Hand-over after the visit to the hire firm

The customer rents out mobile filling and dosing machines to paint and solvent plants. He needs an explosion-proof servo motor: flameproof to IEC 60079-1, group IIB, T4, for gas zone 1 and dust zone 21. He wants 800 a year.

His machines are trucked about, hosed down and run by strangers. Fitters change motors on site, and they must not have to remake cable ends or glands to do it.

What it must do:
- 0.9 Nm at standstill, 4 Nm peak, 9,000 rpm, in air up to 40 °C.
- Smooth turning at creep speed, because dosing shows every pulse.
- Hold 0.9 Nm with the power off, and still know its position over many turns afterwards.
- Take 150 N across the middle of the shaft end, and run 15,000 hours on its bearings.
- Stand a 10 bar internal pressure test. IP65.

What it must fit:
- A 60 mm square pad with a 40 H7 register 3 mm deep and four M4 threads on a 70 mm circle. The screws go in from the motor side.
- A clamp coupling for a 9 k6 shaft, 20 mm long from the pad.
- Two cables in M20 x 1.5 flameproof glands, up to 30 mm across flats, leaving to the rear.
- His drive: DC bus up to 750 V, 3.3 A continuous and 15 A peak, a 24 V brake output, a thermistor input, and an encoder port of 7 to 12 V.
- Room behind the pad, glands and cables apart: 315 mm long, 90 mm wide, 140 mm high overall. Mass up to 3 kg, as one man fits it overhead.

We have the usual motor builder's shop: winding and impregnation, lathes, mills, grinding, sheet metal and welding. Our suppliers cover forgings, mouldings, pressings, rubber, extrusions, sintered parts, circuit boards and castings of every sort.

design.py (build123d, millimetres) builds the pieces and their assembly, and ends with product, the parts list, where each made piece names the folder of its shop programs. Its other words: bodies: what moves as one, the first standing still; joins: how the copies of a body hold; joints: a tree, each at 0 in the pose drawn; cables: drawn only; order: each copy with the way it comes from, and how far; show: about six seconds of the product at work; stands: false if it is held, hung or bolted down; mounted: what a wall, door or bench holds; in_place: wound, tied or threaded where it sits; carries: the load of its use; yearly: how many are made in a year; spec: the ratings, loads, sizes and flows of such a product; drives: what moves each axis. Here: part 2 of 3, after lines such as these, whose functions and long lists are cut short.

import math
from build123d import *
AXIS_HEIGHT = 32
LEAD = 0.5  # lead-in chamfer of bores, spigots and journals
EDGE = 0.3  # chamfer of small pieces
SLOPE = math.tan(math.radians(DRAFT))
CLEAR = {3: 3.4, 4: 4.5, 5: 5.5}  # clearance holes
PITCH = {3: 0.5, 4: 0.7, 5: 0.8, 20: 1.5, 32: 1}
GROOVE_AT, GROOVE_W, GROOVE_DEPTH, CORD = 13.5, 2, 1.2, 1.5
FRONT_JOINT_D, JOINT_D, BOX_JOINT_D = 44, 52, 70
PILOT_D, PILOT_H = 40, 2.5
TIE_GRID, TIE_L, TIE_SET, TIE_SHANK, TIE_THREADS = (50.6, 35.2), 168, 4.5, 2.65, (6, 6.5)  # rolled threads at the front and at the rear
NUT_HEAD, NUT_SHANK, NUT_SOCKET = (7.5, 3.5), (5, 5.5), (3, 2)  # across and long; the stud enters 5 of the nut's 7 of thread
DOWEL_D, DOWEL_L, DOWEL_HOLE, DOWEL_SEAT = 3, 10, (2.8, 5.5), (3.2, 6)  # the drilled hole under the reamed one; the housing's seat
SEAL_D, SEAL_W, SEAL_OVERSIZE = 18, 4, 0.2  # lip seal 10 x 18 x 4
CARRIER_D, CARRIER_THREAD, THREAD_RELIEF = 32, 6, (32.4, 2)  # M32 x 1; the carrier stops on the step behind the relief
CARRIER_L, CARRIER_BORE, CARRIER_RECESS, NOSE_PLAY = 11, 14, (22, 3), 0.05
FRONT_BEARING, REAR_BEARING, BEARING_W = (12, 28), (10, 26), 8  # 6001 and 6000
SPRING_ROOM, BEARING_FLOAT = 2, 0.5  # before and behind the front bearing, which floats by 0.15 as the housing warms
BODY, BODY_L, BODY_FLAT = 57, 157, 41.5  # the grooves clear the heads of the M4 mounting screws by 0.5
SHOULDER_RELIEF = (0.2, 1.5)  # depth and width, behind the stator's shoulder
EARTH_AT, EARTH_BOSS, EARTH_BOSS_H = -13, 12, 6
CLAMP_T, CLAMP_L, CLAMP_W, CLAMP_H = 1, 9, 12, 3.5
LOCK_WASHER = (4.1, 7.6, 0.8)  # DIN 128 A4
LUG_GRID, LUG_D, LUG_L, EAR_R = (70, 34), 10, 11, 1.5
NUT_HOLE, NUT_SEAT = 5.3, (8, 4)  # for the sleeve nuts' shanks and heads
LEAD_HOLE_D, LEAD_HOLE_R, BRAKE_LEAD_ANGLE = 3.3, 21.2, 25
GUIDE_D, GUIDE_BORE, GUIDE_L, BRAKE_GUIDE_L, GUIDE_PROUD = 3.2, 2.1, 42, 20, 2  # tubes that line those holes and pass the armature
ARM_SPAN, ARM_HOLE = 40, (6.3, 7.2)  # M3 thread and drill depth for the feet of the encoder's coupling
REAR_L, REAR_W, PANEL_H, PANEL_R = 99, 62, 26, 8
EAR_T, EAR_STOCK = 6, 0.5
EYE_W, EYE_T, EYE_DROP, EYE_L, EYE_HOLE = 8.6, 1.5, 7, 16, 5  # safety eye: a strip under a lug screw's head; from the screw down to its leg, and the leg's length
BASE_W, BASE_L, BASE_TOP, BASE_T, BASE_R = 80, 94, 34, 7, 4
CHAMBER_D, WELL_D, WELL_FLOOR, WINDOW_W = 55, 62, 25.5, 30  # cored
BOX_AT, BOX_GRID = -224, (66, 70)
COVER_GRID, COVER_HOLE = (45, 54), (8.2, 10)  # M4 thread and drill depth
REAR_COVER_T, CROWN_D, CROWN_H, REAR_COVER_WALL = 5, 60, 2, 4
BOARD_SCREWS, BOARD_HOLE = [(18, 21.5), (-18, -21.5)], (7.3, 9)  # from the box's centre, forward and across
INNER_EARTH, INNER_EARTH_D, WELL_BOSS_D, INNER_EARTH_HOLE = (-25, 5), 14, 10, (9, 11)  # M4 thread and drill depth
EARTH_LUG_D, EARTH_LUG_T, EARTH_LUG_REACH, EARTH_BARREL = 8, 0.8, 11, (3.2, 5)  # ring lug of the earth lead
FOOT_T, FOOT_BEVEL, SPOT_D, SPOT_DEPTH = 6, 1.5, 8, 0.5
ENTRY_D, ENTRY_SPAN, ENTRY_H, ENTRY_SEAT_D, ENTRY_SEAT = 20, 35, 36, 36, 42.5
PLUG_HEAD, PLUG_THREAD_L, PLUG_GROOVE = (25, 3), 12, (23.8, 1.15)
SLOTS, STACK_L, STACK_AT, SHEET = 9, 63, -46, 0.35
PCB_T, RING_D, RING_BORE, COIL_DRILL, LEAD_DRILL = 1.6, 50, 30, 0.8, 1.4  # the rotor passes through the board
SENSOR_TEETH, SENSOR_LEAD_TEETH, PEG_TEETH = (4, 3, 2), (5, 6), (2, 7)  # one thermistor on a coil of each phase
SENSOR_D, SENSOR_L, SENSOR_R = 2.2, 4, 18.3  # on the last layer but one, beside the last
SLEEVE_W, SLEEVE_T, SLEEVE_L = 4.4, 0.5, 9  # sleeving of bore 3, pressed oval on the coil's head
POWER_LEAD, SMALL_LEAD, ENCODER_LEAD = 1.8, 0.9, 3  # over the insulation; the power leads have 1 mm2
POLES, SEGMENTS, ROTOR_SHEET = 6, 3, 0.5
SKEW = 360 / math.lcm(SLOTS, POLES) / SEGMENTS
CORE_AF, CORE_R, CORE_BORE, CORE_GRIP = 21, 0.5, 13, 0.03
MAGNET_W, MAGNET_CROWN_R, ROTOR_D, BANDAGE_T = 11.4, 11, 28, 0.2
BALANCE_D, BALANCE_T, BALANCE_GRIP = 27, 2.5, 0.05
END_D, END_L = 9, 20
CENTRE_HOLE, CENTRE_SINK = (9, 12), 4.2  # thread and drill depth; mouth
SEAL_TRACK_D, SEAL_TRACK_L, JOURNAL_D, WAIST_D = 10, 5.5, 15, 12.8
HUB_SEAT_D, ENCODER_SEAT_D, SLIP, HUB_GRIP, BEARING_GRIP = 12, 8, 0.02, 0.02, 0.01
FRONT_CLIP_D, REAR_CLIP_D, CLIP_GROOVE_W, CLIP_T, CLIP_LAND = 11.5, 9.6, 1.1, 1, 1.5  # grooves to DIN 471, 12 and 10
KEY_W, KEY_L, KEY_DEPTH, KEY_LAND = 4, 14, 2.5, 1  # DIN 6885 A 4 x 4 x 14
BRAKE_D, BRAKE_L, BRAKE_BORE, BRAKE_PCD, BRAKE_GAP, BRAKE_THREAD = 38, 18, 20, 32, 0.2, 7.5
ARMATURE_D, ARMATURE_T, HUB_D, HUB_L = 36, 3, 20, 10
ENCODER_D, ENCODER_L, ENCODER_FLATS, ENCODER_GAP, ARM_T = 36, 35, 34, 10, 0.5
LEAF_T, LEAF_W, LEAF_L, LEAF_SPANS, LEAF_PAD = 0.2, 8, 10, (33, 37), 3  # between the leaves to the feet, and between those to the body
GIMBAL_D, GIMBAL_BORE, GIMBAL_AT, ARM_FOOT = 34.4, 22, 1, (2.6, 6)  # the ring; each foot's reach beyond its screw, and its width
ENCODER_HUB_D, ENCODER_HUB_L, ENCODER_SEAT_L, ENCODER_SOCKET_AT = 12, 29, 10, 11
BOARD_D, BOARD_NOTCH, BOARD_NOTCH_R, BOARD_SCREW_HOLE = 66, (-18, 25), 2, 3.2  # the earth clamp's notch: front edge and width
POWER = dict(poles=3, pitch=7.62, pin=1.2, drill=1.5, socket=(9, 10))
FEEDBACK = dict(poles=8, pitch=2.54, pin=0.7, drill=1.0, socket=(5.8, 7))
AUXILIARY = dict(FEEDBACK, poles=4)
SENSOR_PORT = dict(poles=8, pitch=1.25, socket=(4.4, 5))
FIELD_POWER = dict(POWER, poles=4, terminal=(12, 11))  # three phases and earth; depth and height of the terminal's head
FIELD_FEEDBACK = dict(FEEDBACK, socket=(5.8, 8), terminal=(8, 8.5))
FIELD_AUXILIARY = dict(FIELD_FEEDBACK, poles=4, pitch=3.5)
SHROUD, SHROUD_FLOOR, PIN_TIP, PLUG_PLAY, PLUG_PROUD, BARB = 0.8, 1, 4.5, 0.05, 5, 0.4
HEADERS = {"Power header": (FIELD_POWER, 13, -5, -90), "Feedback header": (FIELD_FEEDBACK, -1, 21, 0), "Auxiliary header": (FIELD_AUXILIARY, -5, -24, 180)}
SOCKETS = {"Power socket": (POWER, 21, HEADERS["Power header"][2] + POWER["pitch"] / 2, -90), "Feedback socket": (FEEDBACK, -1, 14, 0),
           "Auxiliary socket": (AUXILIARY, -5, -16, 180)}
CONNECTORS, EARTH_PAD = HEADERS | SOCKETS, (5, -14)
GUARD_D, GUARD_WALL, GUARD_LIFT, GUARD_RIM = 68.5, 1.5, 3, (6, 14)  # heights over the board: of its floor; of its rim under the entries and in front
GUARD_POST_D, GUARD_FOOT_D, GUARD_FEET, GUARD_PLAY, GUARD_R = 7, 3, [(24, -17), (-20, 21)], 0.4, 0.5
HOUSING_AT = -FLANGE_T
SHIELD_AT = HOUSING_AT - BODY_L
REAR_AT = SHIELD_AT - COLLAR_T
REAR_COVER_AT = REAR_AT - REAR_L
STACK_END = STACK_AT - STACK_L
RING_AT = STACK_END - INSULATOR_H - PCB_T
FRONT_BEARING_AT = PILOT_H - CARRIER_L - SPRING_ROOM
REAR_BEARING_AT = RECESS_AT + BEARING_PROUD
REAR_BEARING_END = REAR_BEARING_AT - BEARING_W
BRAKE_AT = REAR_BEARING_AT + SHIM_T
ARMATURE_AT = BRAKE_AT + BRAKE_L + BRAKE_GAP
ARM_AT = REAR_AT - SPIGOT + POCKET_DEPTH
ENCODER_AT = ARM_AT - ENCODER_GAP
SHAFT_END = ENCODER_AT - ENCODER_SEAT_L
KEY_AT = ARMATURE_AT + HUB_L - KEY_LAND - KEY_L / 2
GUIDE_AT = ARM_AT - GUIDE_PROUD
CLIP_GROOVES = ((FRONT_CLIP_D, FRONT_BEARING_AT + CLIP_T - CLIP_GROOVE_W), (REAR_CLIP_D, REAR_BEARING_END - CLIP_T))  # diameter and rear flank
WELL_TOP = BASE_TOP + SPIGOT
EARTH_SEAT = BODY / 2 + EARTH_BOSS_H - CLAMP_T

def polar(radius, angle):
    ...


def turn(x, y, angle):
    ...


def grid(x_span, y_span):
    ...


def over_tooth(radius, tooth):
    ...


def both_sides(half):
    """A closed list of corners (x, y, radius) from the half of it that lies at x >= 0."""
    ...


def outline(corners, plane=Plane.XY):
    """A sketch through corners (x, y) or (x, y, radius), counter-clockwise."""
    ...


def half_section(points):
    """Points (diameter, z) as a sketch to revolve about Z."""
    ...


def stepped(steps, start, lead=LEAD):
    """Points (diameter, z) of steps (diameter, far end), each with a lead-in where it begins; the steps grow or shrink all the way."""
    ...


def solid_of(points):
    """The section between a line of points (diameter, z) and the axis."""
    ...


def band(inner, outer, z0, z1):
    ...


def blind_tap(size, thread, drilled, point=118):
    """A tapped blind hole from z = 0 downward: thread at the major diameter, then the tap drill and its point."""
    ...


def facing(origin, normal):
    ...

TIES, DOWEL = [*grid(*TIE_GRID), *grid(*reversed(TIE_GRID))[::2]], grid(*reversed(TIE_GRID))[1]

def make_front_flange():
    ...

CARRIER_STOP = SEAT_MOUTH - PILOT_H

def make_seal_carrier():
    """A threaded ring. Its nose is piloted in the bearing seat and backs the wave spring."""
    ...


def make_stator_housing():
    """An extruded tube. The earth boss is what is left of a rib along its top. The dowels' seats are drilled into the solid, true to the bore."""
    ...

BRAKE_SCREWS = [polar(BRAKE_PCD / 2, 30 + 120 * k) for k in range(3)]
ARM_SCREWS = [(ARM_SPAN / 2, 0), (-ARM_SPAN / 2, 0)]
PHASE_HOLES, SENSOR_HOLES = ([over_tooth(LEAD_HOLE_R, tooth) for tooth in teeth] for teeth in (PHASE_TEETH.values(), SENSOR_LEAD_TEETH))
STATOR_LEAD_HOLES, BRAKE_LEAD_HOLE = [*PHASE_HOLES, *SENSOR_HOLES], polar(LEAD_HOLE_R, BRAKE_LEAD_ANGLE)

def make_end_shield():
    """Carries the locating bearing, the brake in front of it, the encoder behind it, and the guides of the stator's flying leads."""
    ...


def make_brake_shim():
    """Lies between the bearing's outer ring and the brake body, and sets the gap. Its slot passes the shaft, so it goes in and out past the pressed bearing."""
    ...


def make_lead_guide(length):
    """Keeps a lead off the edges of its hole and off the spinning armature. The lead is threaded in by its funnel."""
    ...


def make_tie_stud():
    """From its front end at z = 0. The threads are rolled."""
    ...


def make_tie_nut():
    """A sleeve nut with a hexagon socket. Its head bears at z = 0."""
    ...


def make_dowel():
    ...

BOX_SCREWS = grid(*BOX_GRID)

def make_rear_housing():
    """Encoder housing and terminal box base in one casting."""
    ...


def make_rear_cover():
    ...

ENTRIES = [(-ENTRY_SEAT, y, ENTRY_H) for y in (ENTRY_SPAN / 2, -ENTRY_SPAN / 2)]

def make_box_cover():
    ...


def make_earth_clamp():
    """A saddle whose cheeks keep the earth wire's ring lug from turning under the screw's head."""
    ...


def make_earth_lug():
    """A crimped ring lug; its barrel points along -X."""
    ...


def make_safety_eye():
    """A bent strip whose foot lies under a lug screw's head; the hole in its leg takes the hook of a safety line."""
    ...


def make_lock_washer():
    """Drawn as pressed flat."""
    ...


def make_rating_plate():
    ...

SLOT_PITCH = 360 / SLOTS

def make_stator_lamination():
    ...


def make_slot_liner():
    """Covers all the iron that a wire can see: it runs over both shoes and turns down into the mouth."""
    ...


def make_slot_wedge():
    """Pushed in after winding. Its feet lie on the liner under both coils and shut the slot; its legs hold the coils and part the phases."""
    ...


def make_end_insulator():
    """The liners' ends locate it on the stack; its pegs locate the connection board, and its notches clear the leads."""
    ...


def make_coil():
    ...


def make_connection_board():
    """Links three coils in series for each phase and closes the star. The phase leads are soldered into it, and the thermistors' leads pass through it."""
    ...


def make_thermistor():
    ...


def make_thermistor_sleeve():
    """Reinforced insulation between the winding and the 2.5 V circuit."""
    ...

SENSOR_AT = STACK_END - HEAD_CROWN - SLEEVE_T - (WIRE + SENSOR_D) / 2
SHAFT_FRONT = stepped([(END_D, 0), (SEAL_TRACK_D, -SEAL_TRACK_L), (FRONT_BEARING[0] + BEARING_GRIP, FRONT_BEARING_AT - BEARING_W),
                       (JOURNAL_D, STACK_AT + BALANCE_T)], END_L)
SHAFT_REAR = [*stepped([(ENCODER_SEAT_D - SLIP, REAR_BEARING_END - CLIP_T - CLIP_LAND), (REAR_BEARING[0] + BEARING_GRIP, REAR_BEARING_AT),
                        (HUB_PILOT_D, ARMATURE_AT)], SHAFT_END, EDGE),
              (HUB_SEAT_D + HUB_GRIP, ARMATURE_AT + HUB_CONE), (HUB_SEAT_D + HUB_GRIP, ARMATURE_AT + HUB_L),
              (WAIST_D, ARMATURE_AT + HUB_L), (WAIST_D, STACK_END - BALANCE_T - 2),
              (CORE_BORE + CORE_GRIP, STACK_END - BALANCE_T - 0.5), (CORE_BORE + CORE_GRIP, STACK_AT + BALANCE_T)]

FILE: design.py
def make_shaft():
    """Both ends have a tapped centre hole."""
    with BuildPart() as part:
        revolve(solid_of([*SHAFT_FRONT, *reversed(SHAFT_REAR)]), Axis.Z)
        for d, flank in CLIP_GROOVES:
            revolve(band(d, JOURNAL_D, flank, flank + CLIP_GROOVE_W), Axis.Z, mode=Mode.SUBTRACT)
        with Locations(facing((0, 0, END_L), (0, 0, 1)), facing((0, 0, SHAFT_END), (0, 0, -1))):
            add(blind_tap(3, *CENTRE_HOLE), mode=Mode.SUBTRACT)
            Cone(0, CENTRE_SINK / 2, CENTRE_SINK / 2 / math.tan(math.radians(30)), align=(Align.CENTER, Align.CENTER, Align.MAX), mode=Mode.SUBTRACT)
        with BuildSketch(Plane(origin=(0, HUB_SEAT_D / 2 - KEY_DEPTH, KEY_AT), x_dir=(0, 0, 1), z_dir=(0, 1, 0))):
            SlotOverall(KEY_L, KEY_W)
        extrude(amount=KEY_W, mode=Mode.SUBTRACT)
    return part.part


CORE_CORNERS = [(*polar(CORE_AF / 2 / math.cos(math.pi / POLES), k * 360 / POLES), CORE_R) for k in range(POLES)]


def make_rotor_lamination():
    """One flat for each row of magnets."""
    with BuildPart() as part:
        extrude(outline(CORE_CORNERS), -ROTOR_SHEET)
        Hole(CORE_BORE / 2)
    return part.part


BALANCE_OUT = stepped([(BALANCE_D, -BALANCE_T)], 0, EDGE)
BALANCE_BORE = CORE_BORE + CORE_GRIP - BALANCE_GRIP
BALANCE_IN = [(BALANCE_BORE + 2 * EDGE, 0), (BALANCE_BORE, -EDGE), (BALANCE_BORE, -BALANCE_T)]


def make_balance_ring():
    with BuildPart() as part:
        revolve(half_section([*BALANCE_OUT, *reversed(BALANCE_IN)]), Axis.Z)
    return part.part


def make_magnet():
    with BuildPart() as part:
        with BuildSketch():
            with Locations((0, ROTOR_D / 2 - BANDAGE_T - MAGNET_CROWN_R)):
                Circle(MAGNET_CROWN_R)
            with Locations((0, CORE_AF / 2)):
                Rectangle(MAGNET_W, ROTOR_D, align=(Align.CENTER, Align.MIN), mode=Mode.INTERSECT)
        extrude(amount=-STACK_L / SEGMENTS)
    return part.part


def make_bandage():
    with BuildPart() as part:
        revolve(band(ROTOR_D - 2 * BANDAGE_T, ROTOR_D, -STACK_L, 0), Axis.Z)
    return part.part


def make_key():
    with BuildPart() as part:
        with BuildSketch(Plane(origin=(0, 0, 0), x_dir=(0, 0, 1), z_dir=(0, 1, 0))):
            SlotOverall(KEY_L, KEY_W)
        extrude(amount=KEY_W)
    return part.part


# ================================================================ bought units
def make_bearing_ring(inner, outer):
    with BuildPart() as part:
        revolve(band(inner, outer, 0, BEARING_W), Axis.Z)
        chamfer(part.edges().filter_by(GeomType.CIRCLE), EDGE)
    return part.part


def make_shaft_clip(groove):
    with BuildPart() as part:
        with BuildSketch():
            with Locations((0, -0.4)):
                Circle(groove / 2 + 1.75)
            with Locations((0, groove / 2 + 1)), GridLocations(4, 0, 2, 1):
                Circle(1.6)
                Circle(0.7, mode=Mode.SUBTRACT)
            Circle(groove / 2, mode=Mode.SUBTRACT)
            Rectangle(1, groove, align=(Align.CENTER, Align.MIN), mode=Mode.SUBTRACT)
        extrude(amount=CLIP_T)
    return part.part


def make_wave_spring(strip=0.4, press=0.2, waves=3):
    """Drawn 0.2 higher than its room: it presses the front bearing's outer ring rearward, the way that the brake's magnet pulls the shaft."""
    swing = (SPRING_ROOM + press - strip) / 2
    rims = [Edge.make_spline([Vector(*polar(d / 2, a), swing * (1 + math.cos(math.radians(waves * a))) - press / 2) for a in range(0, 360, 15)], periodic=True)
            for d in (CARRIER_RECESS[0] + 1, FRONT_BEARING[1] - 0.8)]
    with BuildPart() as part:
        add(Solid.extrude(Face.make_surface_from_curves(*rims), (0, 0, strip)))
    return part.part


def make_shaft_seal():
    """Stands on its back, with the lip toward the outside: water and oil press it shut."""
    lip, rim = SEAL_TRACK_D - 0.3, SEAL_D + SEAL_OVERSIZE
    with BuildPart() as part:
        revolve(half_section([(SEAL_TRACK_D + 1, 0), (rim - 0.8, 0), (rim, 0.4), (rim, SEAL_W), (SEAL_D - 2.6, SEAL_W), (SEAL_D - 2.6, 1.2),
                              (lip + 3, 1.2), (lip + 2.4, 3.4), (lip + 0.8, 3.4), (lip, 2.6)]), Axis.Z)
    return part.part


def make_oring(bore):
    with BuildPart() as part:
        Torus((bore - CORD) / 2, CORD / 2)
    return part.part


def make_brake_body():
    with BuildPart() as part:
        revolve(band(BRAKE_BORE, BRAKE_D - 0.04, 0, BRAKE_L), Axis.Z)
        chamfer(part.edges().filter_by(GeomType.CIRCLE), LEAD)
        revolve(band(BRAKE_BORE + 5, BRAKE_D - 5, BRAKE_L - 0.5, BRAKE_L), Axis.Z, mode=Mode.SUBTRACT)  # the potted coil between the poles
        with PolarLocations(BRAKE_D / 2 + 1, 1, BRAKE_LEAD_ANGLE), Locations((0, 0, BRAKE_L - 6)):
            Box(4, 4.5, 4)  # lead exit
        with Locations(*BRAKE_SCREWS):
            Hole(1.5, BRAKE_THREAD)
    return part.part


def make_brake_armature():
    with BuildPart() as part:
        revolve(half_section([(HUB_SEAT_D, 0), (ARMATURE_D, 0), (ARMATURE_D, ARMATURE_T), (ARMATURE_D - 4, ARMATURE_T), (ARMATURE_D - 4, ARMATURE_T + 2),
                              (HUB_D, ARMATURE_T + 2), (HUB_D, HUB_L), (HUB_SEAT_D + 0.4, HUB_L), (HUB_SEAT_D, HUB_L - 0.2)]), Axis.Z)
        flank = (KEY_W + SLIP) / 2
        keyway = outline(both_sides([(flank, 0), (flank, HUB_L - LEAD), (flank + LEAD, HUB_L)]), Plane.XZ)
        extrude(keyway, HUB_SEAT_D / 2 + 1.8, dir=(0, 1, 0), mode=Mode.SUBTRACT)
    return part.part


def stator_coupling():
    """Two leaves rise from the feet at z = ENCODER_GAP to a ring before the encoder; two more, square to them, run from the ring back along its body."""
    (across, up), top = LEAF_SPANS, GIMBAL_AT + LEAF_T
    with BuildPart() as part:
        with BuildSketch(Plane.XY.offset(GIMBAL_AT)):
            Circle(GIMBAL_D / 2)
            Rectangle(across + 2 * LEAF_T, GIMBAL_D, mode=Mode.INTERSECT)
            Rectangle(LEAF_W, up + 2 * LEAF_T)
            Circle(GIMBAL_BORE / 2, mode=Mode.SUBTRACT)
        extrude(amount=LEAF_T)
        with BuildSketch(Plane.XY.offset(top)), GridLocations(across + LEAF_T, 0, 2, 1):
            Rectangle(LEAF_T, LEAF_W)
        extrude(amount=ENCODER_GAP - top)
        with BuildSketch(Plane.XY.offset(GIMBAL_AT)), GridLocations(0, up + LEAF_T, 1, 2):
            Rectangle(LEAF_W, LEAF_T)
        extrude(amount=-LEAF_L - LEAF_PAD)
        with BuildSketch(Plane.XY.offset(ENCODER_GAP)):
            Rectangle(ARM_SPAN + 2 * ARM_FOOT[0], ARM_FOOT[1])
            Rectangle(across, LEAF_W, mode=Mode.SUBTRACT)
            with Locations(*ARM_SCREWS):
                Circle(1.6, mode=Mode.SUBTRACT)
        extrude(amount=-ARM_T)
    return part.part


def make_encoder_body():
    """With its socket, and its stator coupling on two pads."""
    with BuildPart() as part:
        revolve(band(0, ENCODER_D, -ENCODER_L, 0), Axis.Z)
        chamfer(part.edges().filter_by(GeomType.CIRCLE), 1)
        Box(ENCODER_FLATS, 2 * ENCODER_D, 4 * ENCODER_L, mode=Mode.INTERSECT)
        with Locations((0, 0, GIMBAL_AT - LEAF_L)):
            Box(LEAF_W, LEAF_SPANS[1], LEAF_PAD, align=(Align.CENTER, Align.CENTER, Align.MAX))
        Hole(ENCODER_HUB_D / 2 + 0.2)
        add(stator_coupling())
        with Locations(ENCODER_PORT):
            add(shroud(SENSOR_PORT))
    return part.part


ENCODER_PORT = Plane(origin=(ENCODER_SOCKET_AT, 0, -ENCODER_L), x_dir=(0, 1, 0), z_dir=(0, 0, -1)).location


def make_encoder_hub():
    with BuildPart() as part:
        revolve(half_section([(ENCODER_SEAT_D + 2 * EDGE, 0), (ENCODER_HUB_D, 0), (ENCODER_HUB_D, -ENCODER_HUB_L), (CLEAR[3], -ENCODER_HUB_L), (CLEAR[3], -ENCODER_SEAT_L),
                              (ENCODER_SEAT_D, -ENCODER_SEAT_L), (ENCODER_SEAT_D, -EDGE)]), Axis.Z)
    return part.part


def poles_of(kind):
    return [((k - (kind["poles"] - 1) / 2) * kind["pitch"], 0) for k in range(kind["poles"])]


def connector_pins(name):
    kind, x, y, angle = CONNECTORS[name]
    return [(x + dx, y + dy) for dx, dy in (turn(*pole, angle) for pole in poles_of(kind))]


def socket_length(kind):
    return kind["poles"] * kind["pitch"] + SHROUD


def shroud(kind):
    """A socket's shell, with a key rib off its middle and a window for the plug's latch."""
    length, (depth, height) = socket_length(kind), kind["socket"]
    with BuildPart() as part:
        Box(length, depth, height, align=(Align.CENTER, Align.CENTER, Align.MIN))
        with Locations((0, 0, SHROUD_FLOOR)):
            Box(length - 2 * SHROUD, depth - 2 * SHROUD, height, align=(Align.CENTER, Align.CENTER, Align.MIN), mode=Mode.SUBTRACT)
        with Locations((length / 4, depth / 2 - SHROUD, 0)):
            Box(1, 1, height, align=(Align.CENTER, Align.CENTER, Align.MIN))
        with Locations((0, -depth / 2, height - 2)):
            Box(3.4, 2 * SHROUD + 0.2, 1.6, mode=Mode.SUBTRACT)
    return part.part


def make_socket(kind):
    with BuildPart() as part:
        add(shroud(kind))
        with Locations(*((x, y, PIN_TIP) for x, y in poles_of(kind))):
            Cylinder(kind["pin"] / 2, PIN_TIP + PCB_T + 1.5, align=(Align.CENTER, Align.CENTER, Align.MAX))
    return part.part


def make_plug(kind, proud=PLUG_PROUD):
    length, (depth, height) = socket_length(kind) - 2 * SHROUD - 2 * PLUG_PLAY, kind["socket"]
    wall = depth / 2 - SHROUD - PLUG_PLAY
    with BuildPart() as part:
        with Locations((0, 0, SHROUD_FLOOR)):
            Box(length, 2 * wall, height + proud - SHROUD_FLOOR, align=(Align.CENTER, Align.CENTER, Align.MIN))
        with Locations((socket_length(kind) / 4, depth / 2 - SHROUD, 0)):
            Box(1.1, 1.1, height + 1, align=(Align.CENTER, Align.CENTER, Align.MIN), mode=Mode.SUBTRACT)
        extrude(outline([(-wall, height - 2.7), (-wall, height - 1.25), (-wall - PLUG_PLAY - BARB, height - 1.25)], Plane.YZ), 1.5, both=True)
        with Locations(*poles_of(kind)):
            Hole(min(kind["pitch"] * 0.3, 1.1))  # one chamber for each contact
    return part.part


def make_terminal(kind):
    """A latching plug with screw terminals in its head; the wires enter from -Y."""
    (depth, height), size = kind["terminal"], kind["pitch"] * 0.62
    with BuildPart() as head:
        side = [(-depth / 2, 0), (depth / 2, 0), (depth / 2, 0.7 * height), (0.35 * depth, height), (-0.35 * depth, height), (-depth / 2, 0.7 * height)]
        extrude(outline(side, Plane.YZ), kind["poles"] * kind["pitch"] / 2, both=True)
        with Locations(*poles_of(kind)):
            with Locations((0, 0, height)):
                Hole(size / 2, 1.5)
                Box(0.9 * size, 0.18 * size, 4.4, mode=Mode.SUBTRACT)
            with Locations((0, -depth / 2, 0.35 * height)):
                Box(size, depth, size, mode=Mode.SUBTRACT)
    with BuildPart() as part:
        add(make_plug(kind, EDGE))
        with Locations((0, 0, kind["socket"][1] + EDGE)):
            add(head.part)
    return part.part


def earth_notch():
    front, width = BOARD_NOTCH
    with BuildSketch() as sketch:
        with Locations((front - BOARD_D / 2, 0)):
            RectangleRounded(BOARD_D, width, BOARD_NOTCH_R)
    return sketch.sketch


def board_outline():
    with BuildSketch() as sketch:
        Circle(BOARD_D / 2)
        add(earth_notch(), mode=Mode.SUBTRACT)
    return sketch.sketch


def make_terminal_board():
    """Lies on the rim of the well, with the headers for the drive's cables above and the sockets for the motor's leads below."""
    with BuildPart() as part:
        extrude(board_outline(), PCB_T)
        with Locations(*BOARD_SCREWS):
            Hole(BOARD_SCREW_HOLE / 2)
        with Locations(EARTH_PAD):
            Hole(LEAD_DRILL / 2)
        for name, (kind, *_) in CONNECTORS.items():
            with Locations(*connector_pins(name)):
                Hole(kind["drill"] / 2)
    return part.part


def make_wire_guard():
    """A tray over the board, whose top is z = 0. Its floor covers the solder joints, and its rim enters the cover before the spigot does and keeps the cores from that joint."""
    (low, high), floor, inner = GUARD_RIM, GUARD_LIFT + GUARD_WALL, GUARD_D - 2 * GUARD_WALL
    lean = 2 * (high - GUARD_LIFT) * SLOPE
    with BuildPart() as part:
        revolve(solid_of([(GUARD_D, GUARD_LIFT), (GUARD_D - lean, high), (inner + lean, high), (inner, floor)]), Axis.Z)
        fillet(part.edges().filter_by(GeomType.CIRCLE).group_by(Axis.Z)[1], GUARD_R)
        step = outline([(-GUARD_D, low), (BOARD_NOTCH[0], low, 6), (BOARD_NOTCH[0] + high, high + 1), (-GUARD_D, high + 1)], Plane.XZ)
        extrude(step, GUARD_D, both=True, mode=Mode.SUBTRACT)
        with BuildSketch(Plane.XY.offset(GUARD_LIFT)):
            add(earth_notch())
            Circle(inner / 2 - 2 * GUARD_R, mode=Mode.INTERSECT)
            for kind, x, y, angle in HEADERS.values():
                with Locations((x, y)):
                    RectangleRounded(socket_length(kind) + 2 * GUARD_PLAY, kind["socket"][0] + 2 * GUARD_PLAY, GUARD_PLAY, angle)
        extrude(amount=GUARD_WALL, mode=Mode.SUBTRACT)
        with BuildSketch(Plane.XY.offset(GUARD_LIFT)):
            with Locations(*BOARD_SCREWS):
                Circle(GUARD_POST_D / 2)
            with Locations(*GUARD_FEET):
                Circle(GUARD_FOOT_D / 2)
        extrude(amount=GUARD_LIFT, dir=(0, 0, -1))
        fillet(part.edges(Select.LAST).filter_by(GeomType.CIRCLE).group_by(Axis.Z)[-1], GUARD_R)
        with Locations(*BOARD_SCREWS):
            Hole(CLEAR[3] / 2)
    return part.part


def make_stopping_plug():
    head, height = PLUG_HEAD
    with BuildPart() as part:
        revolve(solid_of([*stepped([(ENTRY_D, 0)], -PLUG_THREAD_L, 1), (head, 0), (head, height - LEAD), (head - 2 * LEAD, height)]), Axis.Z)
        revolve(band(ENTRY_D, PLUG_GROOVE[0], 0, PLUG_GROOVE[1]), Axis.Z, mode=Mode.SUBTRACT)
        with BuildSketch(Plane.XY.offset(height)):
            RegularPolygon(5, 6, major_radius=False)
        extrude(amount=-7, mode=Mode.SUBTRACT)
    return part.part


def make_cap_screw(size, length):
    head, key = {3: (5.5, 2.5), 4: (7, 3), 5: (8.5, 4)}[size]
    tip = 0.12 * size
    with BuildPart() as part:
        revolve(solid_of([(size - 2 * tip, -length), (size, tip - length), (size, 0), (head, 0), (head, 0.9 * size), (head - 0.2 * size, size)]), Axis.Z)
        with BuildSketch(Plane.XY.offset(size)):
            RegularPolygon(key / 2, 6, major_radius=False)
        extrude(amount=-0.55 * size, mode=Mode.SUBTRACT)
    return part.part


def make_button_screw(length):
    """ISO 7380 M3: a smooth head for the wires to lie on."""
    with BuildPart() as part:
        revolve(solid_of([(2.3, -length), (3, 0.35 - length), (3, 0), (5.7, 0), (5.7, 0.25), (5.2, 0.65), (2.6, 1.65)]), Axis.Z)
        with BuildSketch(Plane.XY.offset(1.65)):
            RegularPolygon(1, 6, major_radius=False)
        extrude(amount=-1.1, mode=Mode.SUBTRACT)
    return part.part


def make_pan_screw(length):
    """ISO 7045 M4."""
    with BuildPart() as part:
        revolve(solid_of([(3.1, -length), (4, 0.5 - length), (4, 0), (8, 0), (8, 3.1)]), Axis.Z)
        fillet(part.edges().sort_by(Axis.Z)[-1], 1.7)
        with Locations((0, 0, 3.1)):
            Box(4.2, 0.9, 3.4, mode=Mode.SUBTRACT)
            Box(0.9, 4.2, 3.4, mode=Mode.SUBTRACT)
    return part.part


# ================================================================ places
def on_axis(station, x=0, y=0, angle=0):
    return Plane(origin=(station, 0, AXIS_HEIGHT), x_dir=(0, 1, 0), z_dir=(1, 0, 0)).location * Pos(x, y, 0) * Rot(0, 0, angle)


def reversed_on_axis(station, x=0, y=0):
    """With its Z toward the rear: a screw that is driven from there."""
    return on_axis(station, x, y) * Rot(0, 180, 0)


def in_box(height, x=0, y=0, angle=0):
    return Pos(BOX_AT + x, y, AXIS_HEIGHT + height) * Rot(0, 0, angle)


def on_board(name):
    return in_box(WELL_TOP + PCB_T, *HEADERS[name][1:])


def under_board(name):
    return in_box(WELL_TOP, *SOCKETS[name][1:]) * Rot(180, 0, 0)


ORING_MIDDLE = GROOVE_AT + GROOVE_W / 2
EYE_LUG = grid(*LUG_GRID)[2]  # the lower lug screw that holds the safety eye
OUTER_CLAMP, INNER_CLAMP = Pos(EARTH_AT, 0, AXIS_HEIGHT + EARTH_SEAT), in_box(WELL_TOP - CLAMP_T, *INNER_EARTH, 90)
OUTER_WASHER, INNER_WASHER = OUTER_CLAMP * Pos(0, 0, CLAMP_T), INNER_CLAMP * Pos(0, 0, CLAMP_T + EARTH_LUG_T)
LAYERS, PACK_LAYERS = round(STACK_L / SHEET), round(STACK_L / SEGMENTS / ROTOR_SHEET)
PACKS = [(STACK_AT - k * STACK_L / SEGMENTS, (k - (SEGMENTS - 1) / 2) * SKEW) for k in range(SEGMENTS)]  # station and turn of each rotor pack
PLATES = [Plane(origin=(x, width / 2, AXIS_HEIGHT), x_dir=(-1, 0, 0), z_dir=(0, 1, 0)).location
          for x, width in ((HOUSING_AT - BODY_L / 2, BODY), (REAR_AT - REAR_L / 2, REAR_W))]

if __name__ == "__main__":
    stator_lamination, rotor_lamination, slot_liner, coil = make_stator_lamination(), make_rotor_lamination(), make_slot_liner(), make_coil()
    end_insulator, balance_ring, magnet, slot_wedge = make_end_insulator(), make_balance_ring(), make_magnet(), make_slot_wedge()
    earth_clamp, rating_plate, stopping_plug = make_earth_clamp(), make_rating_plate(), make_stopping_plug()
    tie_stud, tie_nut, lug_screw, cover_screw, box_screw = make_tie_stud(), make_tie_nut(), make_cap_screw(5, 16), make_cap_screw(4, 12), make_cap_screw(4, 16)
    brake_screw, arm_screw, board_screw, joint_oring = make_cap_screw(3, 20), make_cap_screw(3, 6), make_button_screw(12), make_oring(JOINT_D)
    lock_washer, dowel, lead_guide, entry_oring = make_lock_washer(), make_dowel(), make_lead_guide(GUIDE_L), make_oring(ENTRY_D + 2 * CORD)
    thermistor, sleeve = make_thermistor(), make_thermistor_sleeve()
    sensor_places = [on_axis(SENSOR_AT, *over_tooth(SENSOR_R, tooth), tooth * SLOT_PITCH) for tooth in SENSOR_TEETH]
    entry_places = [in_box(BASE_TOP) * facing(at, (-1, 0, 0)).location for at in ENTRIES]
    assembly = Compound(children=[
        on_axis(HOUSING_AT) * make_stator_housing(),  # Stator housing-1
        on_axis(0) * make_front_flange(),  # Front flange-1
        on_axis(PILOT_H) * make_seal_carrier(),  # Seal carrier-1
        on_axis(-SEAL_W) * make_shaft_seal(),  # Shaft seal-1
        on_axis(SHIELD_AT) * make_end_shield(),  # End shield-1
        on_axis(REAR_AT) * make_rear_housing(),  # Rear housing-1
        on_axis(REAR_COVER_AT) * make_rear_cover(),  # Rear cover-1
        in_box(BASE_TOP) * make_box_cover(),  # Box cover-1
        on_axis(HOUSING_AT - ORING_MIDDLE) * make_oring(FRONT_JOINT_D),  # Flange seal-1
        *[on_axis(x) * joint_oring for x in (SHIELD_AT + ORING_MIDDLE, REAR_AT - ORING_MIDDLE, REAR_COVER_AT + ORING_MIDDLE)],  # Joint seal
        in_box(BASE_TOP + ORING_MIDDLE) * make_oring(BOX_JOINT_D),  # Box seal-1
        *[on_axis(HOUSING_AT + TIE_SET, *at) * tie_stud for at in TIES],  # Tie stud
        *[reversed_on_axis(REAR_AT + NUT_SEAT[1], *at) * tie_nut for at in TIES],  # Tie nut
        *[on_axis(x - DOWEL_L / 2, *DOWEL) * dowel for x in (HOUSING_AT, SHIELD_AT)],  # Dowel
        on_axis(REAR_AT - EAR_T, *EYE_LUG) * make_safety_eye(),  # Safety eye-1
        *[reversed_on_axis(REAR_AT - EAR_T - (EYE_T if at == EYE_LUG else 0), *at) * lug_screw for at in grid(*LUG_GRID)],  # Lug screw
        *[reversed_on_axis(REAR_COVER_AT - REAR_COVER_T, *at) * cover_screw for at in grid(*COVER_GRID)],  # Rear cover screw
        *[in_box(BASE_TOP + FOOT_T - SPOT_DEPTH, *at) * box_screw for at in BOX_SCREWS],  # Box screw
        *[place * stopping_plug for place in entry_places],  # Stopping plug
        *[place * Pos(0, 0, PLUG_GROOVE[1] / 2) * entry_oring for place in entry_places],  # Entry seal
        *[place * earth_clamp for place in (OUTER_CLAMP, INNER_CLAMP)],  # Earth clamp
        INNER_CLAMP * Pos(0, 0, CLAMP_T) * make_earth_lug(),  # Earth lug-1
        *[place * lock_washer for place in (OUTER_WASHER, INNER_WASHER)],  # Lock washer
        OUTER_WASHER * Pos(0, 0, LOCK_WASHER[2]) * make_pan_screw(8),  # Earth screw-1
        INNER_WASHER * Pos(0, 0, LOCK_WASHER[2]) * make_pan_screw(10),  # Inner earth screw-1
        *[place * rating_plate for place in PLATES],  # Rating plate
        *[on_axis(STACK_AT - k * SHEET) * stator_lamination for k in range(LAYERS)],  # Stator lamination
        *[on_axis(STACK_AT, angle=(k + 0.5) * SLOT_PITCH) * slot_liner for k in range(SLOTS)],  # Slot liner
        *[place * end_insulator for place in (on_axis(STACK_AT), reversed_on_axis(STACK_END))],  # End insulator
        *[on_axis(STACK_AT, angle=k * SLOT_PITCH) * coil for k in range(SLOTS)],  # Coil
        *[on_axis(STACK_AT, angle=(k + 0.5) * SLOT_PITCH) * slot_wedge for k in range(SLOTS)],  # Slot wedge
        *[place * thermistor for place in sensor_places],  # Thermistor
        *[place * sleeve for place in sensor_places],  # Thermistor sleeve
        on_axis(RING_AT) * make_connection_board(),  # Connection board-1
        on_axis(0) * make_shaft(),  # Shaft-1
        *[on_axis(x - k * ROTOR_SHEET, angle=skew) * rotor_lamination for x, skew in PACKS for k in range(PACK_LAYERS)],  # Rotor lamination
        *[on_axis(x) * balance_ring for x in (STACK_AT + BALANCE_T, STACK_END)],  # Balance ring
        *[on_axis(x, angle=pole * 360 / POLES + skew) * magnet for pole in range(POLES) for x, skew in PACKS],  # Rotor magnet
        on_axis(STACK_AT) * make_bandage(),  # Bandage-1
        on_axis(FRONT_BEARING_AT - BEARING_W) * make_bearing_ring(FRONT_BEARING[0], 17.1),  # Front bearing inner ring-1
        on_axis(FRONT_BEARING_AT - BEARING_W) * make_bearing_ring(17.7, FRONT_BEARING[1]),  # Front bearing outer ring-1
        on_axis(REAR_BEARING_END) * make_bearing_ring(REAR_BEARING[0], 15.1),  # Rear bearing inner ring-1
        on_axis(REAR_BEARING_END) * make_bearing_ring(15.7, REAR_BEARING[1]),  # Rear bearing outer ring-1
        on_axis(FRONT_BEARING_AT) * make_shaft_clip(FRONT_CLIP_D),  # Shaft circlip-1
        on_axis(REAR_BEARING_END - CLIP_T) * make_shaft_clip(REAR_CLIP_D),  # Rear circlip-1
        on_axis(FRONT_BEARING_AT) * make_wave_spring(),  # Wave spring-1
        on_axis(KEY_AT, 0, HUB_SEAT_D / 2 - KEY_DEPTH) * make_key(),  # Key-1
        on_axis(ARMATURE_AT) * make_brake_armature(),  # Brake armature-1
        on_axis(REAR_BEARING_AT) * make_brake_shim(),  # Brake shim-1
        on_axis(BRAKE_AT) * make_brake_body(),  # Brake body-1
        *[on_axis(GUIDE_AT, *at) * lead_guide for at in STATOR_LEAD_HOLES],  # Lead guide
        on_axis(GUIDE_AT, *BRAKE_LEAD_HOLE) * make_lead_guide(BRAKE_GUIDE_L),  # Brake lead guide-1
        *[reversed_on_axis(ARM_AT, *at) * brake_screw for at in BRAKE_SCREWS],  # Brake screw
        on_axis(ENCODER_AT) * make_encoder_body(),  # Encoder body-1
        on_axis(ENCODER_AT) * make_encoder_hub(),  # Encoder hub-1
        reversed_on_axis(ENCODER_AT - ENCODER_HUB_L) * make_cap_screw(3, 25),  # Encoder screw-1
        *[reversed_on_axis(ARM_AT - ARM_T, *at) * arm_screw for at in ARM_SCREWS],  # Torque arm screw
        on_axis(ENCODER_AT) * ENCODER_PORT * make_plug(SENSOR_PORT),  # Encoder plug-1
        in_box(WELL_TOP) * make_terminal_board(),  # Terminal board-1
        in_box(WELL_TOP + PCB_T) * make_wire_guard(),  # Wire guard-1

        *[in_box(WELL_TOP + PCB_T + GUARD_LIFT + GUARD_WALL, *at) * board_screw for at in BOARD_SCREWS],  # Board screw
        on_board("Power header") * make_socket(FIELD_POWER),  # Power header-1
        on_board("Feedback header") * make_socket(FIELD_FEEDBACK),  # Feedback header-1
        on_board("Auxiliary header") * make_socket(FIELD_AUXILIARY),  # Auxiliary header-1
        on_board("Power header") * make_terminal(FIELD_POWER),  # Power terminal-1
        on_board("Feedback header") * make_terminal(FIELD_FEEDBACK),  # Feedback terminal-1
        on_board("Auxiliary header") * make_terminal(FIELD_AUXILIARY),  # Auxiliary terminal-1
        under_board("Power socket") * make_socket(POWER),  # Power socket-1
        under_board("Feedback socket") * make_socket(FEEDBACK),  # Feedback socket-1
        under_board("Auxiliary socket") * make_socket(AUXILIARY),  # Auxiliary socket-1
        under_board("Power socket") * make_plug(POWER),  # Power plug-1
        under_board("Feedback socket") * make_plug(FEEDBACK),  # Feedback plug-1
        under_board("Auxiliary socket") * make_plug(AUXILIARY),  # Auxiliary plug-1
    ])


# ================================================================ leads
FRONT, REAR, ABOVE, BELOW, BEYOND = (1, 0, 0), (-1, 0, 0), (0, 0, 1), (0, 0, -1), (0, 1, 0)
POWER_BEND, SMALL_BEND = 5.5, 4
ENCODER_END = ENCODER_AT - ENCODER_L
LOOP_AT = ENCODER_END + 9  # where the phase leads turn back


def by_axis(station, x, y, way=REAR):
    return ["frame", [station, x, AXIS_HEIGHT + y], list(way)]


def by_box(height, x, y, way):
    return ["frame", [BOX_AT + x, y, AXIS_HEIGHT + height], list(way)]


def backward(points):
    return [[body, at, [-v for v in way]] for body, at, way in reversed(points)]


def plug_mouth(socket):
    return WELL_TOP - SOCKETS[socket][0]["socket"][1] - PLUG_PROUD


def into_plug(socket, at):
    return [by_box(height, *at, ABOVE) for height in (plug_mouth(socket), WELL_TOP - PIN_TIP)]


def through_guide(start, hole):
    return [by_axis(station, *hole) for station in (start, GUIDE_AT, ENCODER_AT - LEAF_L - LEAF_PAD)]


def phase_lead(hole, pole):
    """From its solder joint through its guide, along the encoder, and back in a loop that lets the plug come up out of the well."""
    (x, y), top = connector_pins("Power socket")[pole], plug_mouth("Power socket") - POWER_BEND
    low = Vector(hole).normalized() * (ENCODER_D / 2 + POWER_LEAD * 0.75)
    rise = Vector(y, top) - low
    apex, way = low + rise / 2, rise.normalized()
    return [*through_guide(RING_AT, hole), by_axis(LOOP_AT, low.X, low.Y), by_axis(LOOP_AT - rise.length / 2, apex.X, apex.Y, (0, way.X, way.Y)),
            by_axis(LOOP_AT, y, top, FRONT), by_box(top, x - POWER_BEND, y, FRONT), *into_plug("Power socket", (x, y))]


def small_lead(start, hole, pole, via):
    """Through its guide, past the encoder, across behind it by way of via, and up through the window to its pole of the auxiliary plug."""
    (x, y), window = connector_pins("Auxiliary socket")[pole], Vector(3 - WINDOW_W / 2, WELL_FLOOR)
    first, second = (Vector(via) - Vector(hole)).normalized(), (window - Vector(hole)).normalized()
    across = [(Vector(hole) + first * SMALL_BEND, first), (Vector(via), second), (window, Vector(polar(1, 110)))]
    return [*through_guide(start, hole), by_axis(BOX_AT + x + SMALL_BEND, *hole), *(by_axis(BOX_AT + x, at.X, at.Y, (0, way.X, way.Y)) for at, way in across),
            *into_plug("Auxiliary socket", (x, y))]


PHASE_LEADS = [phase_lead(hole, pole) for hole, pole in zip(PHASE_HOLES, (2, 1, 0))]
BRAKE_LEADS = [small_lead(BRAKE_AT + BRAKE_L - 8, polar(LEAD_HOLE_R + side * GUIDE_BORE / 4, BRAKE_LEAD_ANGLE), pole, (0, 12)) for side, pole in ((1, 3), (-1, 2))]
SENSOR_LEADS = [small_lead(RING_AT + PCB_T / 2, hole, pole, (-4, -4)) for pole, hole in enumerate(SENSOR_HOLES)]


def on_heads(tooth, along=0):
    """A point of the thermistors' ring on the coil heads, heading toward the tooth before."""
    return by_axis(SENSOR_AT, *turn(along, SENSOR_R, tooth * SLOT_PITCH), (0, *polar(1, tooth * SLOT_PITCH)))


def thermistor_chain():
    """The triplet's own leads: from the auxiliary plug through the three beads in series, on round the ring and back to the plug."""
    starts = [backward(SENSOR_LEADS[0]), *([on_heads(tooth, x / 2) for x in (SENSOR_L, SLEEVE_L)] for tooth in SENSOR_TEETH)]
    ends = [[on_heads(tooth, -x / 2) for x in (SLEEVE_L, SENSOR_L)] for tooth in SENSOR_TEETH]
    back = [on_heads(tooth) for tooth in range(SENSOR_TEETH[-1] - 1, SENSOR_LEAD_TEETH[-1] - SLOTS, -1)]
    return [start + end for start, end in zip(starts, [*ends, back + SENSOR_LEADS[1]])]


def encoder_lead():
    """Turns up and forward behind the encoder, and up again into the feedback plug."""
    start, bend, (x, y) = ENCODER_END - SENSOR_PORT["socket"][1] - PLUG_PROUD, 12, SOCKETS["Feedback socket"][1:3]
    return [by_axis(start, ENCODER_SOCKET_AT, 0), by_axis(start - bend, ENCODER_SOCKET_AT, bend, ABOVE), by_axis(start - bend / 2, ENCODER_SOCKET_AT, 2 * bend - 1, (0.8, 0, 0.6)),
            by_box(plug_mouth("Feedback socket"), x, y, ABOVE)]


def earth_lead():
    """From its pad beside the power header's earth pole, under the board, and up through the notch into its lug."""
    x, end, level = INNER_EARTH[0], INNER_EARTH[1] - EARTH_LUG_REACH, WELL_TOP + EARTH_BARREL[0] / 2 + 0.1
    low, lane = level - 2 * POWER_BEND - 2, end - POWER_BEND
    return [by_box(WELL_TOP, *EARTH_PAD, BELOW), by_box(low + POWER_BEND + 1, *EARTH_PAD, BELOW),
            by_box(low, EARTH_PAD[0] - POWER_BEND, lane + 1, (*polar(1, 155), 0)), by_box(low, x + POWER_BEND + 2, lane, REAR),
            by_box(level - POWER_BEND, x, lane, ABOVE), by_box(level, x, end, BEYOND), by_box(level, x, end + EARTH_BARREL[1], BEYOND)]


# ================================================================ product
def copies(name, count):
    return [f"{name}-{k + 1}" for k in range(count)]


def made(folder, material, finish, **more):
    return {"folder": folder, "material": material, "finish": finish, **more}


def bought(name, material, finish, grams, **more):
    return {"bought": name, "material": material, "finish": finish, "grams": grams, **more}


def carrier_thread(male, top, end):
    return [{"male": male, "d": CARRIER_D, "pitch": PITCH[CARRIER_D], "from": [0, 0, top], "to": [0, 0, end]}]


def m3_thread(male, start, end):
    return {"male": male, "d": 3, "pitch": PITCH[3], "from": [0, 0, start], "to": [0, 0, end]}


def put(names, way, travel):
    return {"put": [names] if isinstance(names, str) else names, "from": list(way), "travel": travel}


def radial(angle):
    return (0, *polar(1, 90 + angle))


BLACK = "gloss black paint"
STATOR_STACK, ROTOR_STACK = copies("Stator lamination", LAYERS), copies("Rotor lamination", SEGMENTS * PACK_LAYERS)
MAGNETS, COILS, LINERS = copies("Rotor magnet", POLES * SEGMENTS), copies("Coil", SLOTS), copies("Slot liner", SLOTS)
WEDGES, GUIDES = copies("Slot wedge", SLOTS), [*copies("Lead guide", len(STATOR_LEAD_HOLES)), "Brake lead guide-1"]
CIRCUITS = ("Power", "Feedback", "Auxiliary")
SENSORS, SLEEVES = copies("Thermistor", len(SENSOR_TEETH)), copies("Thermistor sleeve", len(SENSOR_TEETH))
ENCODER = "optical absolute multi-turn encoder, 36 mm, 128 sine periods, 7 to 12 V 60 mA, with two-axis stator coupling"
# Clearance C3, as the tight inner rings and the warm shaft take up all of the normal one.
BEARING_6001, BEARING_6000 = (f"deep-groove ball bearing {size}-2Z/C3, greased for life, 150 C" for size in (6001, 6000))

product = {
    "name": "Flameproof servo motor, 60 mm flange, 0.9 Nm",
    "yearly": 800,
    "pieces": {
        "Stator housing": made("stator_housing", "aluminium 6063-T6", BLACK),
        "Front flange": made("front_flange", "aluminium 6061-T6", "aluminium", threads=carrier_thread(False, PILOT_H, PILOT_H - CARRIER_THREAD)),
        "Seal carrier": made("seal_carrier", "aluminium 6061-T6", "aluminium", threads=carrier_thread(True, 0, CARRIER_STOP)),
        "End shield": made("end_shield", "aluminium A356", BLACK),
        "Rear housing": made("rear_housing", "aluminium A356", BLACK),
        "Rear cover": made("rear_cover", "aluminium A356", BLACK),
        "Box cover": made("box_cover", "aluminium A356", BLACK),
        "Earth clamp": made("earth_clamp", "stainless steel 304", "blackened steel"),
        "Rating plate": made("rating_plate", "stainless steel 304", "stainless steel"),
        "Safety eye": made("safety_eye", "stainless steel 304", "stainless steel"),
        "Stator lamination": made("stator_lamination", "electrical steel M270-35A", "steel"),
        "Slot liner": made("slot_liner", "PET", "white plastic", flexible=True),
        "Slot wedge": made("slot_wedge", "PET", "white plastic", flexible=True),
        "End insulator": made("end_insulator", "PPS-GF40", "beige plastic"),
        "Coil": made("coil", "copper", "copper", flexible=True),
        "Connection board": made("connection_board", "FR4", "green plastic"),
        "Shaft": made("shaft", "alloy steel 42CrMo4", "polished steel"),
        "Rotor lamination": made("rotor_lamination", "electrical steel M400-50A", "steel"),
        "Balance ring": made("balance_ring", "aluminium 7075-T6", "aluminium"),
        "Brake shim": made("brake_shim", "stainless steel 304", "stainless steel"),
        "Terminal board": made("terminal_board", "FR4", "green plastic"),
        "Wire guard": made("wire_guard", "PBT-GF30 V0", "beige plastic"),
        "Rotor magnet": bought("NdFeB N42UH loaf magnet 11.4 x 3.3 x 21, crown R11", "NdFeB", "nickel", 5),
        "Bandage": bought("resin-impregnated glass banding tape 0.2", "glass fabric", "amber plastic", 2, flexible=True),
        "Lead guide": bought(f"PEEK tube {GUIDE_D} x {GUIDE_BORE}, {GUIDE_L} long", "PEEK", "beige plastic", 0.24),
        "Brake lead guide": bought(f"PEEK tube {GUIDE_D} x {GUIDE_BORE}, {BRAKE_GUIDE_L} long", "PEEK", "beige plastic", 0.12),
        "Thermistor": bought("PTC thermistor 130 C, 2.5 V, one of a triplet to DIN 44082, with double-insulated leads", "epoxy", "blue plastic", 0.1),
        "Thermistor sleeve": bought(f"silicone glass sleeving, bore 3, wall {SLEEVE_T}, {SLEEVE_L} long, 4 kV", "glass fabric", "red plastic", 0.06),
        "Dowel": {"bought": f"ISO2338 {DOWEL_D}x{DOWEL_L}"},
        "Front bearing inner ring": bought(BEARING_6001, "steel", "steel", 6),
        "Front bearing outer ring": bought(BEARING_6001, "steel", "steel", 16),
        "Rear bearing inner ring": bought(BEARING_6000, "steel", "steel", 5),
        "Rear bearing outer ring": bought(BEARING_6000, "steel", "steel", 14),
        "Shaft circlip": bought("circlip DIN 471 12 x 1", "spring steel", "blackened steel", 0.5, flexible=True),
        "Rear circlip": bought("circlip DIN 471 10 x 1", "spring steel", "blackened steel", 0.4, flexible=True),
        "Lock washer": bought("spring lock washer DIN 128 A4", "stainless steel", "blackened steel", 0.2),
        "Wave spring": bought("wave spring washer for a 28 mm bearing, free height 3, 60 N at 2", "spring steel", "steel", 0.4, flexible=True),
        "Key": bought(f"parallel key DIN 6885 A {KEY_W} x {KEY_W} x {KEY_L}", "steel C45", "steel", 1.6),
        "Shaft seal": bought("rotary shaft lip seal 10 x 18 x 4", "rubber FKM", "dark grey rubber", 1.5),
        "Flange seal": {"bought": "ORING 41x1.5", "material": "rubber FKM"},
        "Joint seal": {"bought": "ORING 49x1.5", "material": "rubber FKM"},
        "Box seal": {"bought": "ORING 67x1.5", "material": "rubber FKM"},
        "Entry seal": {"bought": "ORING 20x1.5", "material": "rubber FKM"},
        "Brake body": bought("permanent-magnet holding brake 1 Nm, 24 V 10 W: magnet body", "steel", "zinc steel", 110,
                             threads=[{"male": False, "d": 3, "pitch": PITCH[3], "from": [x, y, 0], "to": [x, y, BRAKE_THREAD]} for x, y in BRAKE_SCREWS]),
        "Brake armature": bought("permanent-magnet holding brake 1 Nm: armature on its hub", "steel", "blackened steel", 35),
        "Encoder body": bought(ENCODER, "aluminium", "grey plastic", 55),
        "Encoder hub": bought(ENCODER, "stainless steel", "steel", 15),
        "Power terminal": bought("latching pluggable screw terminal, 4 poles, pitch 7.62, 20 A 1000 V", "PA6 V0", "green plastic", 12),
        "Feedback terminal": bought("latching pluggable screw terminal, 8 poles, pitch 2.54, 4 A 160 V", "PA6 V0", "green plastic", 4),
        "Auxiliary terminal": bought("latching pluggable screw terminal, 4 poles, pitch 3.5, 8 A 160 V", "PA6 V0", "green plastic", 3),
        "Power header": bought("keyed header, 4 poles, pitch 7.62, 20 A 1000 V", "PA6 V0", "green plastic", 2.5),
        "Feedback header": bought("keyed header, 8 poles, pitch 2.54, 4 A 160 V", "PA6 V0", "green plastic", 1),
        "Auxiliary header": bought("keyed header, 4 poles, pitch 3.5, 8 A 160 V", "PA6 V0", "green plastic", 0.8),
        "Earth lug": bought("crimp ring terminal M4 for 1 mm2, DIN 46234", "copper", "tin", 0.6),
        "Power socket": bought("keyed header, 3 poles, pitch 7.62, 20 A 1000 V", "PA6 V0", "white plastic", 2),
        "Feedback socket": bought("keyed header, 8 poles, pitch 2.54, 3 A 250 V", "PA6 V0", "white plastic", 1),
        "Auxiliary socket": bought("keyed header, 4 poles, pitch 2.54, 3 A 250 V", "PA6 V0", "white plastic", 0.5),
        "Power plug": bought("latching crimp plug, 3 poles, pitch 7.62, 20 A 1000 V", "PA6 V0", "orange plastic", 3),
        "Feedback plug": bought("latching crimp plug, 8 poles, pitch 2.54, 3 A 250 V", "PA6 V0", "white plastic", 1),
        "Auxiliary plug": bought("latching crimp plug, 4 poles, pitch 2.54, 3 A 250 V", "PA6 V0", "white plastic", 0.5),
        "Encoder plug": bought("latching crimp plug, 8 poles, pitch 1.25, 1 A 50 V", "PA6 V0", "white plastic", 0.3),
        "Stopping plug": bought("Ex d stopping plug M20 x 1.5 with hexagon socket", "aluminium", BLACK, 12,
                                threads=[{"male": True, "d": ENTRY_D, "pitch": PITCH[20], "from": [0, 0, 0], "to": [0, 0, -PLUG_THREAD_L]}]),
        "Tie stud": bought(f"double-ended tie stud M3 x {TIE_L}, rolled threads, class 10.9", "steel", "zinc steel", 7.4,
                           threads=[m3_thread(True, -TIE_THREADS[0], 0), m3_thread(True, TIE_THREADS[1] - TIE_L, -TIE_L)]),
        "Tie nut": bought("sleeve nut M3 with hexagon socket head, class 10", "steel", "zinc steel", 1.5,
                          threads=[m3_thread(False, -NUT_SHANK[1], NUT_HEAD[1] - NUT_SOCKET[1])]),
        "Lug screw": {"bought": "ISO4762 M5x16", "finish": BLACK},
        "Box screw": {"bought": "ISO4762 M4x16", "finish": BLACK},
        "Rear cover screw": {"bought": "ISO4762 M4x12", "finish": BLACK},
        "Earth screw": {"bought": "ISO7045 M4x8", "finish": "blackened steel"},
        "Inner earth screw": {"bought": "ISO7045 M4x10", "finish": "zinc steel"},
        "Brake screw": {"bought": "ISO4762 M3x20"},
        "Encoder screw": {"bought": "ISO4762 M3x25"},
        "Torque arm screw": {"bought": "ISO4762 M3x6"},
        "Board screw": {"bought": "ISO7380 M3x12"},
    },
    "bodies": {
        "frame": ["Stator housing-1"],
        "rotor": ["Shaft-1", *ROTOR_STACK, *copies("Balance ring", 2), *MAGNETS, "Bandage-1", "Front bearing inner ring-1", "Rear bearing inner ring-1",
                  "Shaft circlip-1", "Rear circlip-1", "Key-1", "Brake armature-1", "Encoder hub-1", "Encoder screw-1"],
    },
    "joins": [
        ["Shaft seal-1", "Seal carrier-1", "press"],
        *[[guide, "End shield-1", "glue"] for guide in GUIDES],
        ["Dowel-1", "Front flange-1", "press"], ["Dowel-2", "End shield-1", "press"],
        ["Rating plate-1", "Stator housing-1", "glue"], ["Rating plate-2", "Rear housing-1", "glue"],
        # The sheets of both stacks are bonded by their baking varnish.
        *[[a, b, "glue"] for stack in (STATOR_STACK, ROTOR_STACK) for a, b in zip(stack, stack[1:])],
        *[[sheet, "Stator housing-1", "press"] for sheet in STATOR_STACK[math.ceil(SHOULDER_RELIEF[1] / SHEET):]],
        # The impregnating resin bonds liners, insulators, coils, wedges and thermistors.
        *[[liner, STATOR_STACK[0], "glue"] for liner in LINERS],
        ["End insulator-1", STATOR_STACK[0], "glue"], ["End insulator-2", STATOR_STACK[-1], "glue"],
        *[[coil, liner, "glue"] for coil, liner in zip(COILS, LINERS)],
        *[[wedge, liner, "glue"] for wedge, liner in zip(WEDGES, LINERS)],
        *[[sensor, sleeve, "glue"] for sensor, sleeve in zip(SENSORS, SLEEVES)],
        *[[sleeve, COILS[tooth], "glue"] for sleeve, tooth in zip(SLEEVES, SENSOR_TEETH)],
        *[[coil, "Connection board-1", "solder"] for coil in COILS],
        *[[piece, "Shaft-1", "press"] for piece in (*ROTOR_STACK, *copies("Balance ring", 2), "Front bearing inner ring-1", "Rear bearing inner ring-1",
                                                     "Brake armature-1")],
        *[[magnet, ROTOR_STACK[PACK_LAYERS * (k % SEGMENTS) + 1], "glue"] for k, magnet in enumerate(MAGNETS)],
        *[["Bandage-1", magnet, "glue"] for magnet in MAGNETS],
        *[[f"{name}-1", "Terminal board-1", "solder"] for name in CONNECTORS],
        *[[f"{name} plug-1", f"{name} socket-1", "snap"] for name in CIRCUITS],
        *[[f"{name} terminal-1", f"{name} header-1", "snap"] for name in CIRCUITS],
        ["Encoder plug-1", "Encoder body-1", "snap"],
    ],
    "joints": [{"name": "shaft", "type": "hinge", "on": "frame", "moves": "rotor", "at": [0, 0, AXIS_HEIGHT], "axis": [1, 0, 0]}],
    "drives": [{"joint": "shaft", "by": ["Stator lamination-1", "Rotor magnet-1"], "rated": 0.9, "peak": 4, "speed": 9000 * 6, "brake": True}],
    # The drive in its cabinet is left out; its cables come in by the two M20 entries and end in the three pluggable terminals.
    # It fuses and limits all four rails and trips on the thermistor, and its stop circuit cuts rails 1 and 2.
    # 1  Three phases from the drive's 750 V DC bus, 3.3 A, 15 A peak: power terminal 1 to 3, header, socket, power plug, three 1 mm2 flying leads,
    #    connection board, nine coils in star.
    # 2  24 V 0.42 A from the drive's brake output: auxiliary terminal 3 and 4, header, suppressor diode, socket, auxiliary plug, two leads, brake coil.
    # 3  2.5 V 1 mA from the drive's thermistor input: auxiliary terminal 1 and 2, header, socket, auxiliary plug, and the own leads of
    #    three thermistors in series, one on each phase.
    # 4  8 V 60 mA from the drive's feedback input, with sine, cosine and data pairs: feedback terminal, header, socket, feedback plug, eight-core lead, encoder.
    # Earth: power terminal 4, header, a soldered 1 mm2 lead, the clamp inside the box. The screens end in the glands; the clamp outside takes the bonding strap.
    "cables": [
        *[{"d": POWER_LEAD, "finish": f"{colour} plastic", "through": lead} for lead, colour in zip(PHASE_LEADS, ("brown", "black", "grey"))],
        {"d": POWER_LEAD, "finish": "green plastic", "through": earth_lead()},
        *[{"d": SMALL_LEAD, "finish": f"{colour} plastic", "through": lead} for lead, colour in zip(BRAKE_LEADS, ("blue", "red"))],
        *[{"d": SMALL_LEAD, "finish": "white plastic", "through": lead} for lead in thermistor_chain()],
        {"d": ENCODER_LEAD, "finish": "grey plastic", "through": encoder_lead()},
    ],
    # Rotor, brake and end shield are built on the bench and stood on the shaft's rear end in a cupped anvil; the housing, with its stator and flange,
    # is lowered over them. The stator's five leads are threaded through the guides first and drawn taut
    # as the housing goes home; then they are cut to length and crimped. They are free for 12 before the guides, so the stator may stand 5 degrees off.
    # Each bearing is pressed on by its inner ring, in a step of its own; both outer rings are sliding fits.
    # For the front one the shaft stays on its anvil and the housing hangs free, so that no press force crosses the rear bearing's balls.
    # With the armature lying on the brake's poles and the bearing's outer ring pressed toward the brake, a feeler between the two
    # reads the shim plus the gap, and that shim is slid in.
    "order": [
        *[{"group": f"sensor {k}", "steps": [{"put": [sleeve]}, put(sensor, radial(tooth * SLOT_PITCH + 90), 10)]}
          for k, (sensor, sleeve, tooth) in enumerate(zip(SENSORS, SLEEVES, SENSOR_TEETH))],
        {"group": "stator", "steps": [
            {"put": [STATOR_STACK[0]]}, *[put(sheet, REAR, 5) for sheet in STATOR_STACK[1:]],
            put(LINERS, REAR, 75), put("End insulator-1", FRONT, 10), put("End insulator-2", REAR, 10),
            *[{"put": [coil], "in_place": "wound"} for coil in COILS],
            put(WEDGES, REAR, 90), *[put(f"@sensor {k}", REAR, 15) for k in range(len(SENSORS))], put("Connection board-1", REAR, 10)]},
        {"group": "flange", "steps": [{"put": ["Front flange-1"]}, put("Flange seal-1", REAR, 15), put("Dowel-1", REAR, 30), put(copies("Tie stud", len(TIES)), REAR, 35)]},
        {"group": "seal", "steps": [{"put": ["Seal carrier-1"]}, put("Shaft seal-1", FRONT, 10)]},
        {"group": "core", "steps": [{"put": [ROTOR_STACK[0]]}, *[put(sheet, REAR, 5) for sheet in ROTOR_STACK[1:]]]},
        {"group": "shield", "steps": [
            {"put": ["End shield-1"]}, put("Joint seal-1", FRONT, 10), put("Joint seal-2", REAR, 10), put("Dowel-2", FRONT, 30), put(GUIDES, REAR, 60)]},
        {"group": "rotor", "steps": [
            {"put": ["Shaft-1"]}, put("Balance ring-1", REAR, 155), put("@core", REAR, 150), put("Balance ring-2", REAR, 95),
            *[put(magnet, radial(k // SEGMENTS * 360 / POLES + PACKS[k % SEGMENTS][1]), 10) for k, magnet in enumerate(MAGNETS)],
            {"put": ["Bandage-1"], "in_place": "wound"}, put("Key-1", ABOVE, 10), put("Brake armature-1", REAR, 65),
            put("Brake body-1", REAR, 55), put(["Rear bearing inner ring-1", "Rear bearing outer ring-1"], REAR, 40), put("Rear circlip-1", REAR, 30),
            put("Brake shim-1", BELOW, 40), put("@shield", REAR, 65), put(copies("Brake screw", 3), REAR, 40)]},
        {"group": "rear cover", "steps": [{"put": ["Rear cover-1"]}, put("Joint seal-3", FRONT, 10)]},
        {"group": "terminals", "steps": [
            {"put": ["Terminal board-1"]}, put([f"{name}-1" for name in HEADERS], ABOVE, 10), put([f"{name}-1" for name in SOCKETS], BELOW, 10),
            put([f"{name} plug-1" for name in CIRCUITS], BELOW, 15)]},
        *[{"group": f"plug {k}", "steps": [{"put": [f"Stopping plug-{k}"]}, put(f"Entry seal-{k}", FRONT, 15)]} for k in (1, 2)],
        {"group": "housing", "steps": [{"put": ["Stator housing-1"]}, put("@stator", REAR, 145), put("@flange", FRONT, 170)]},
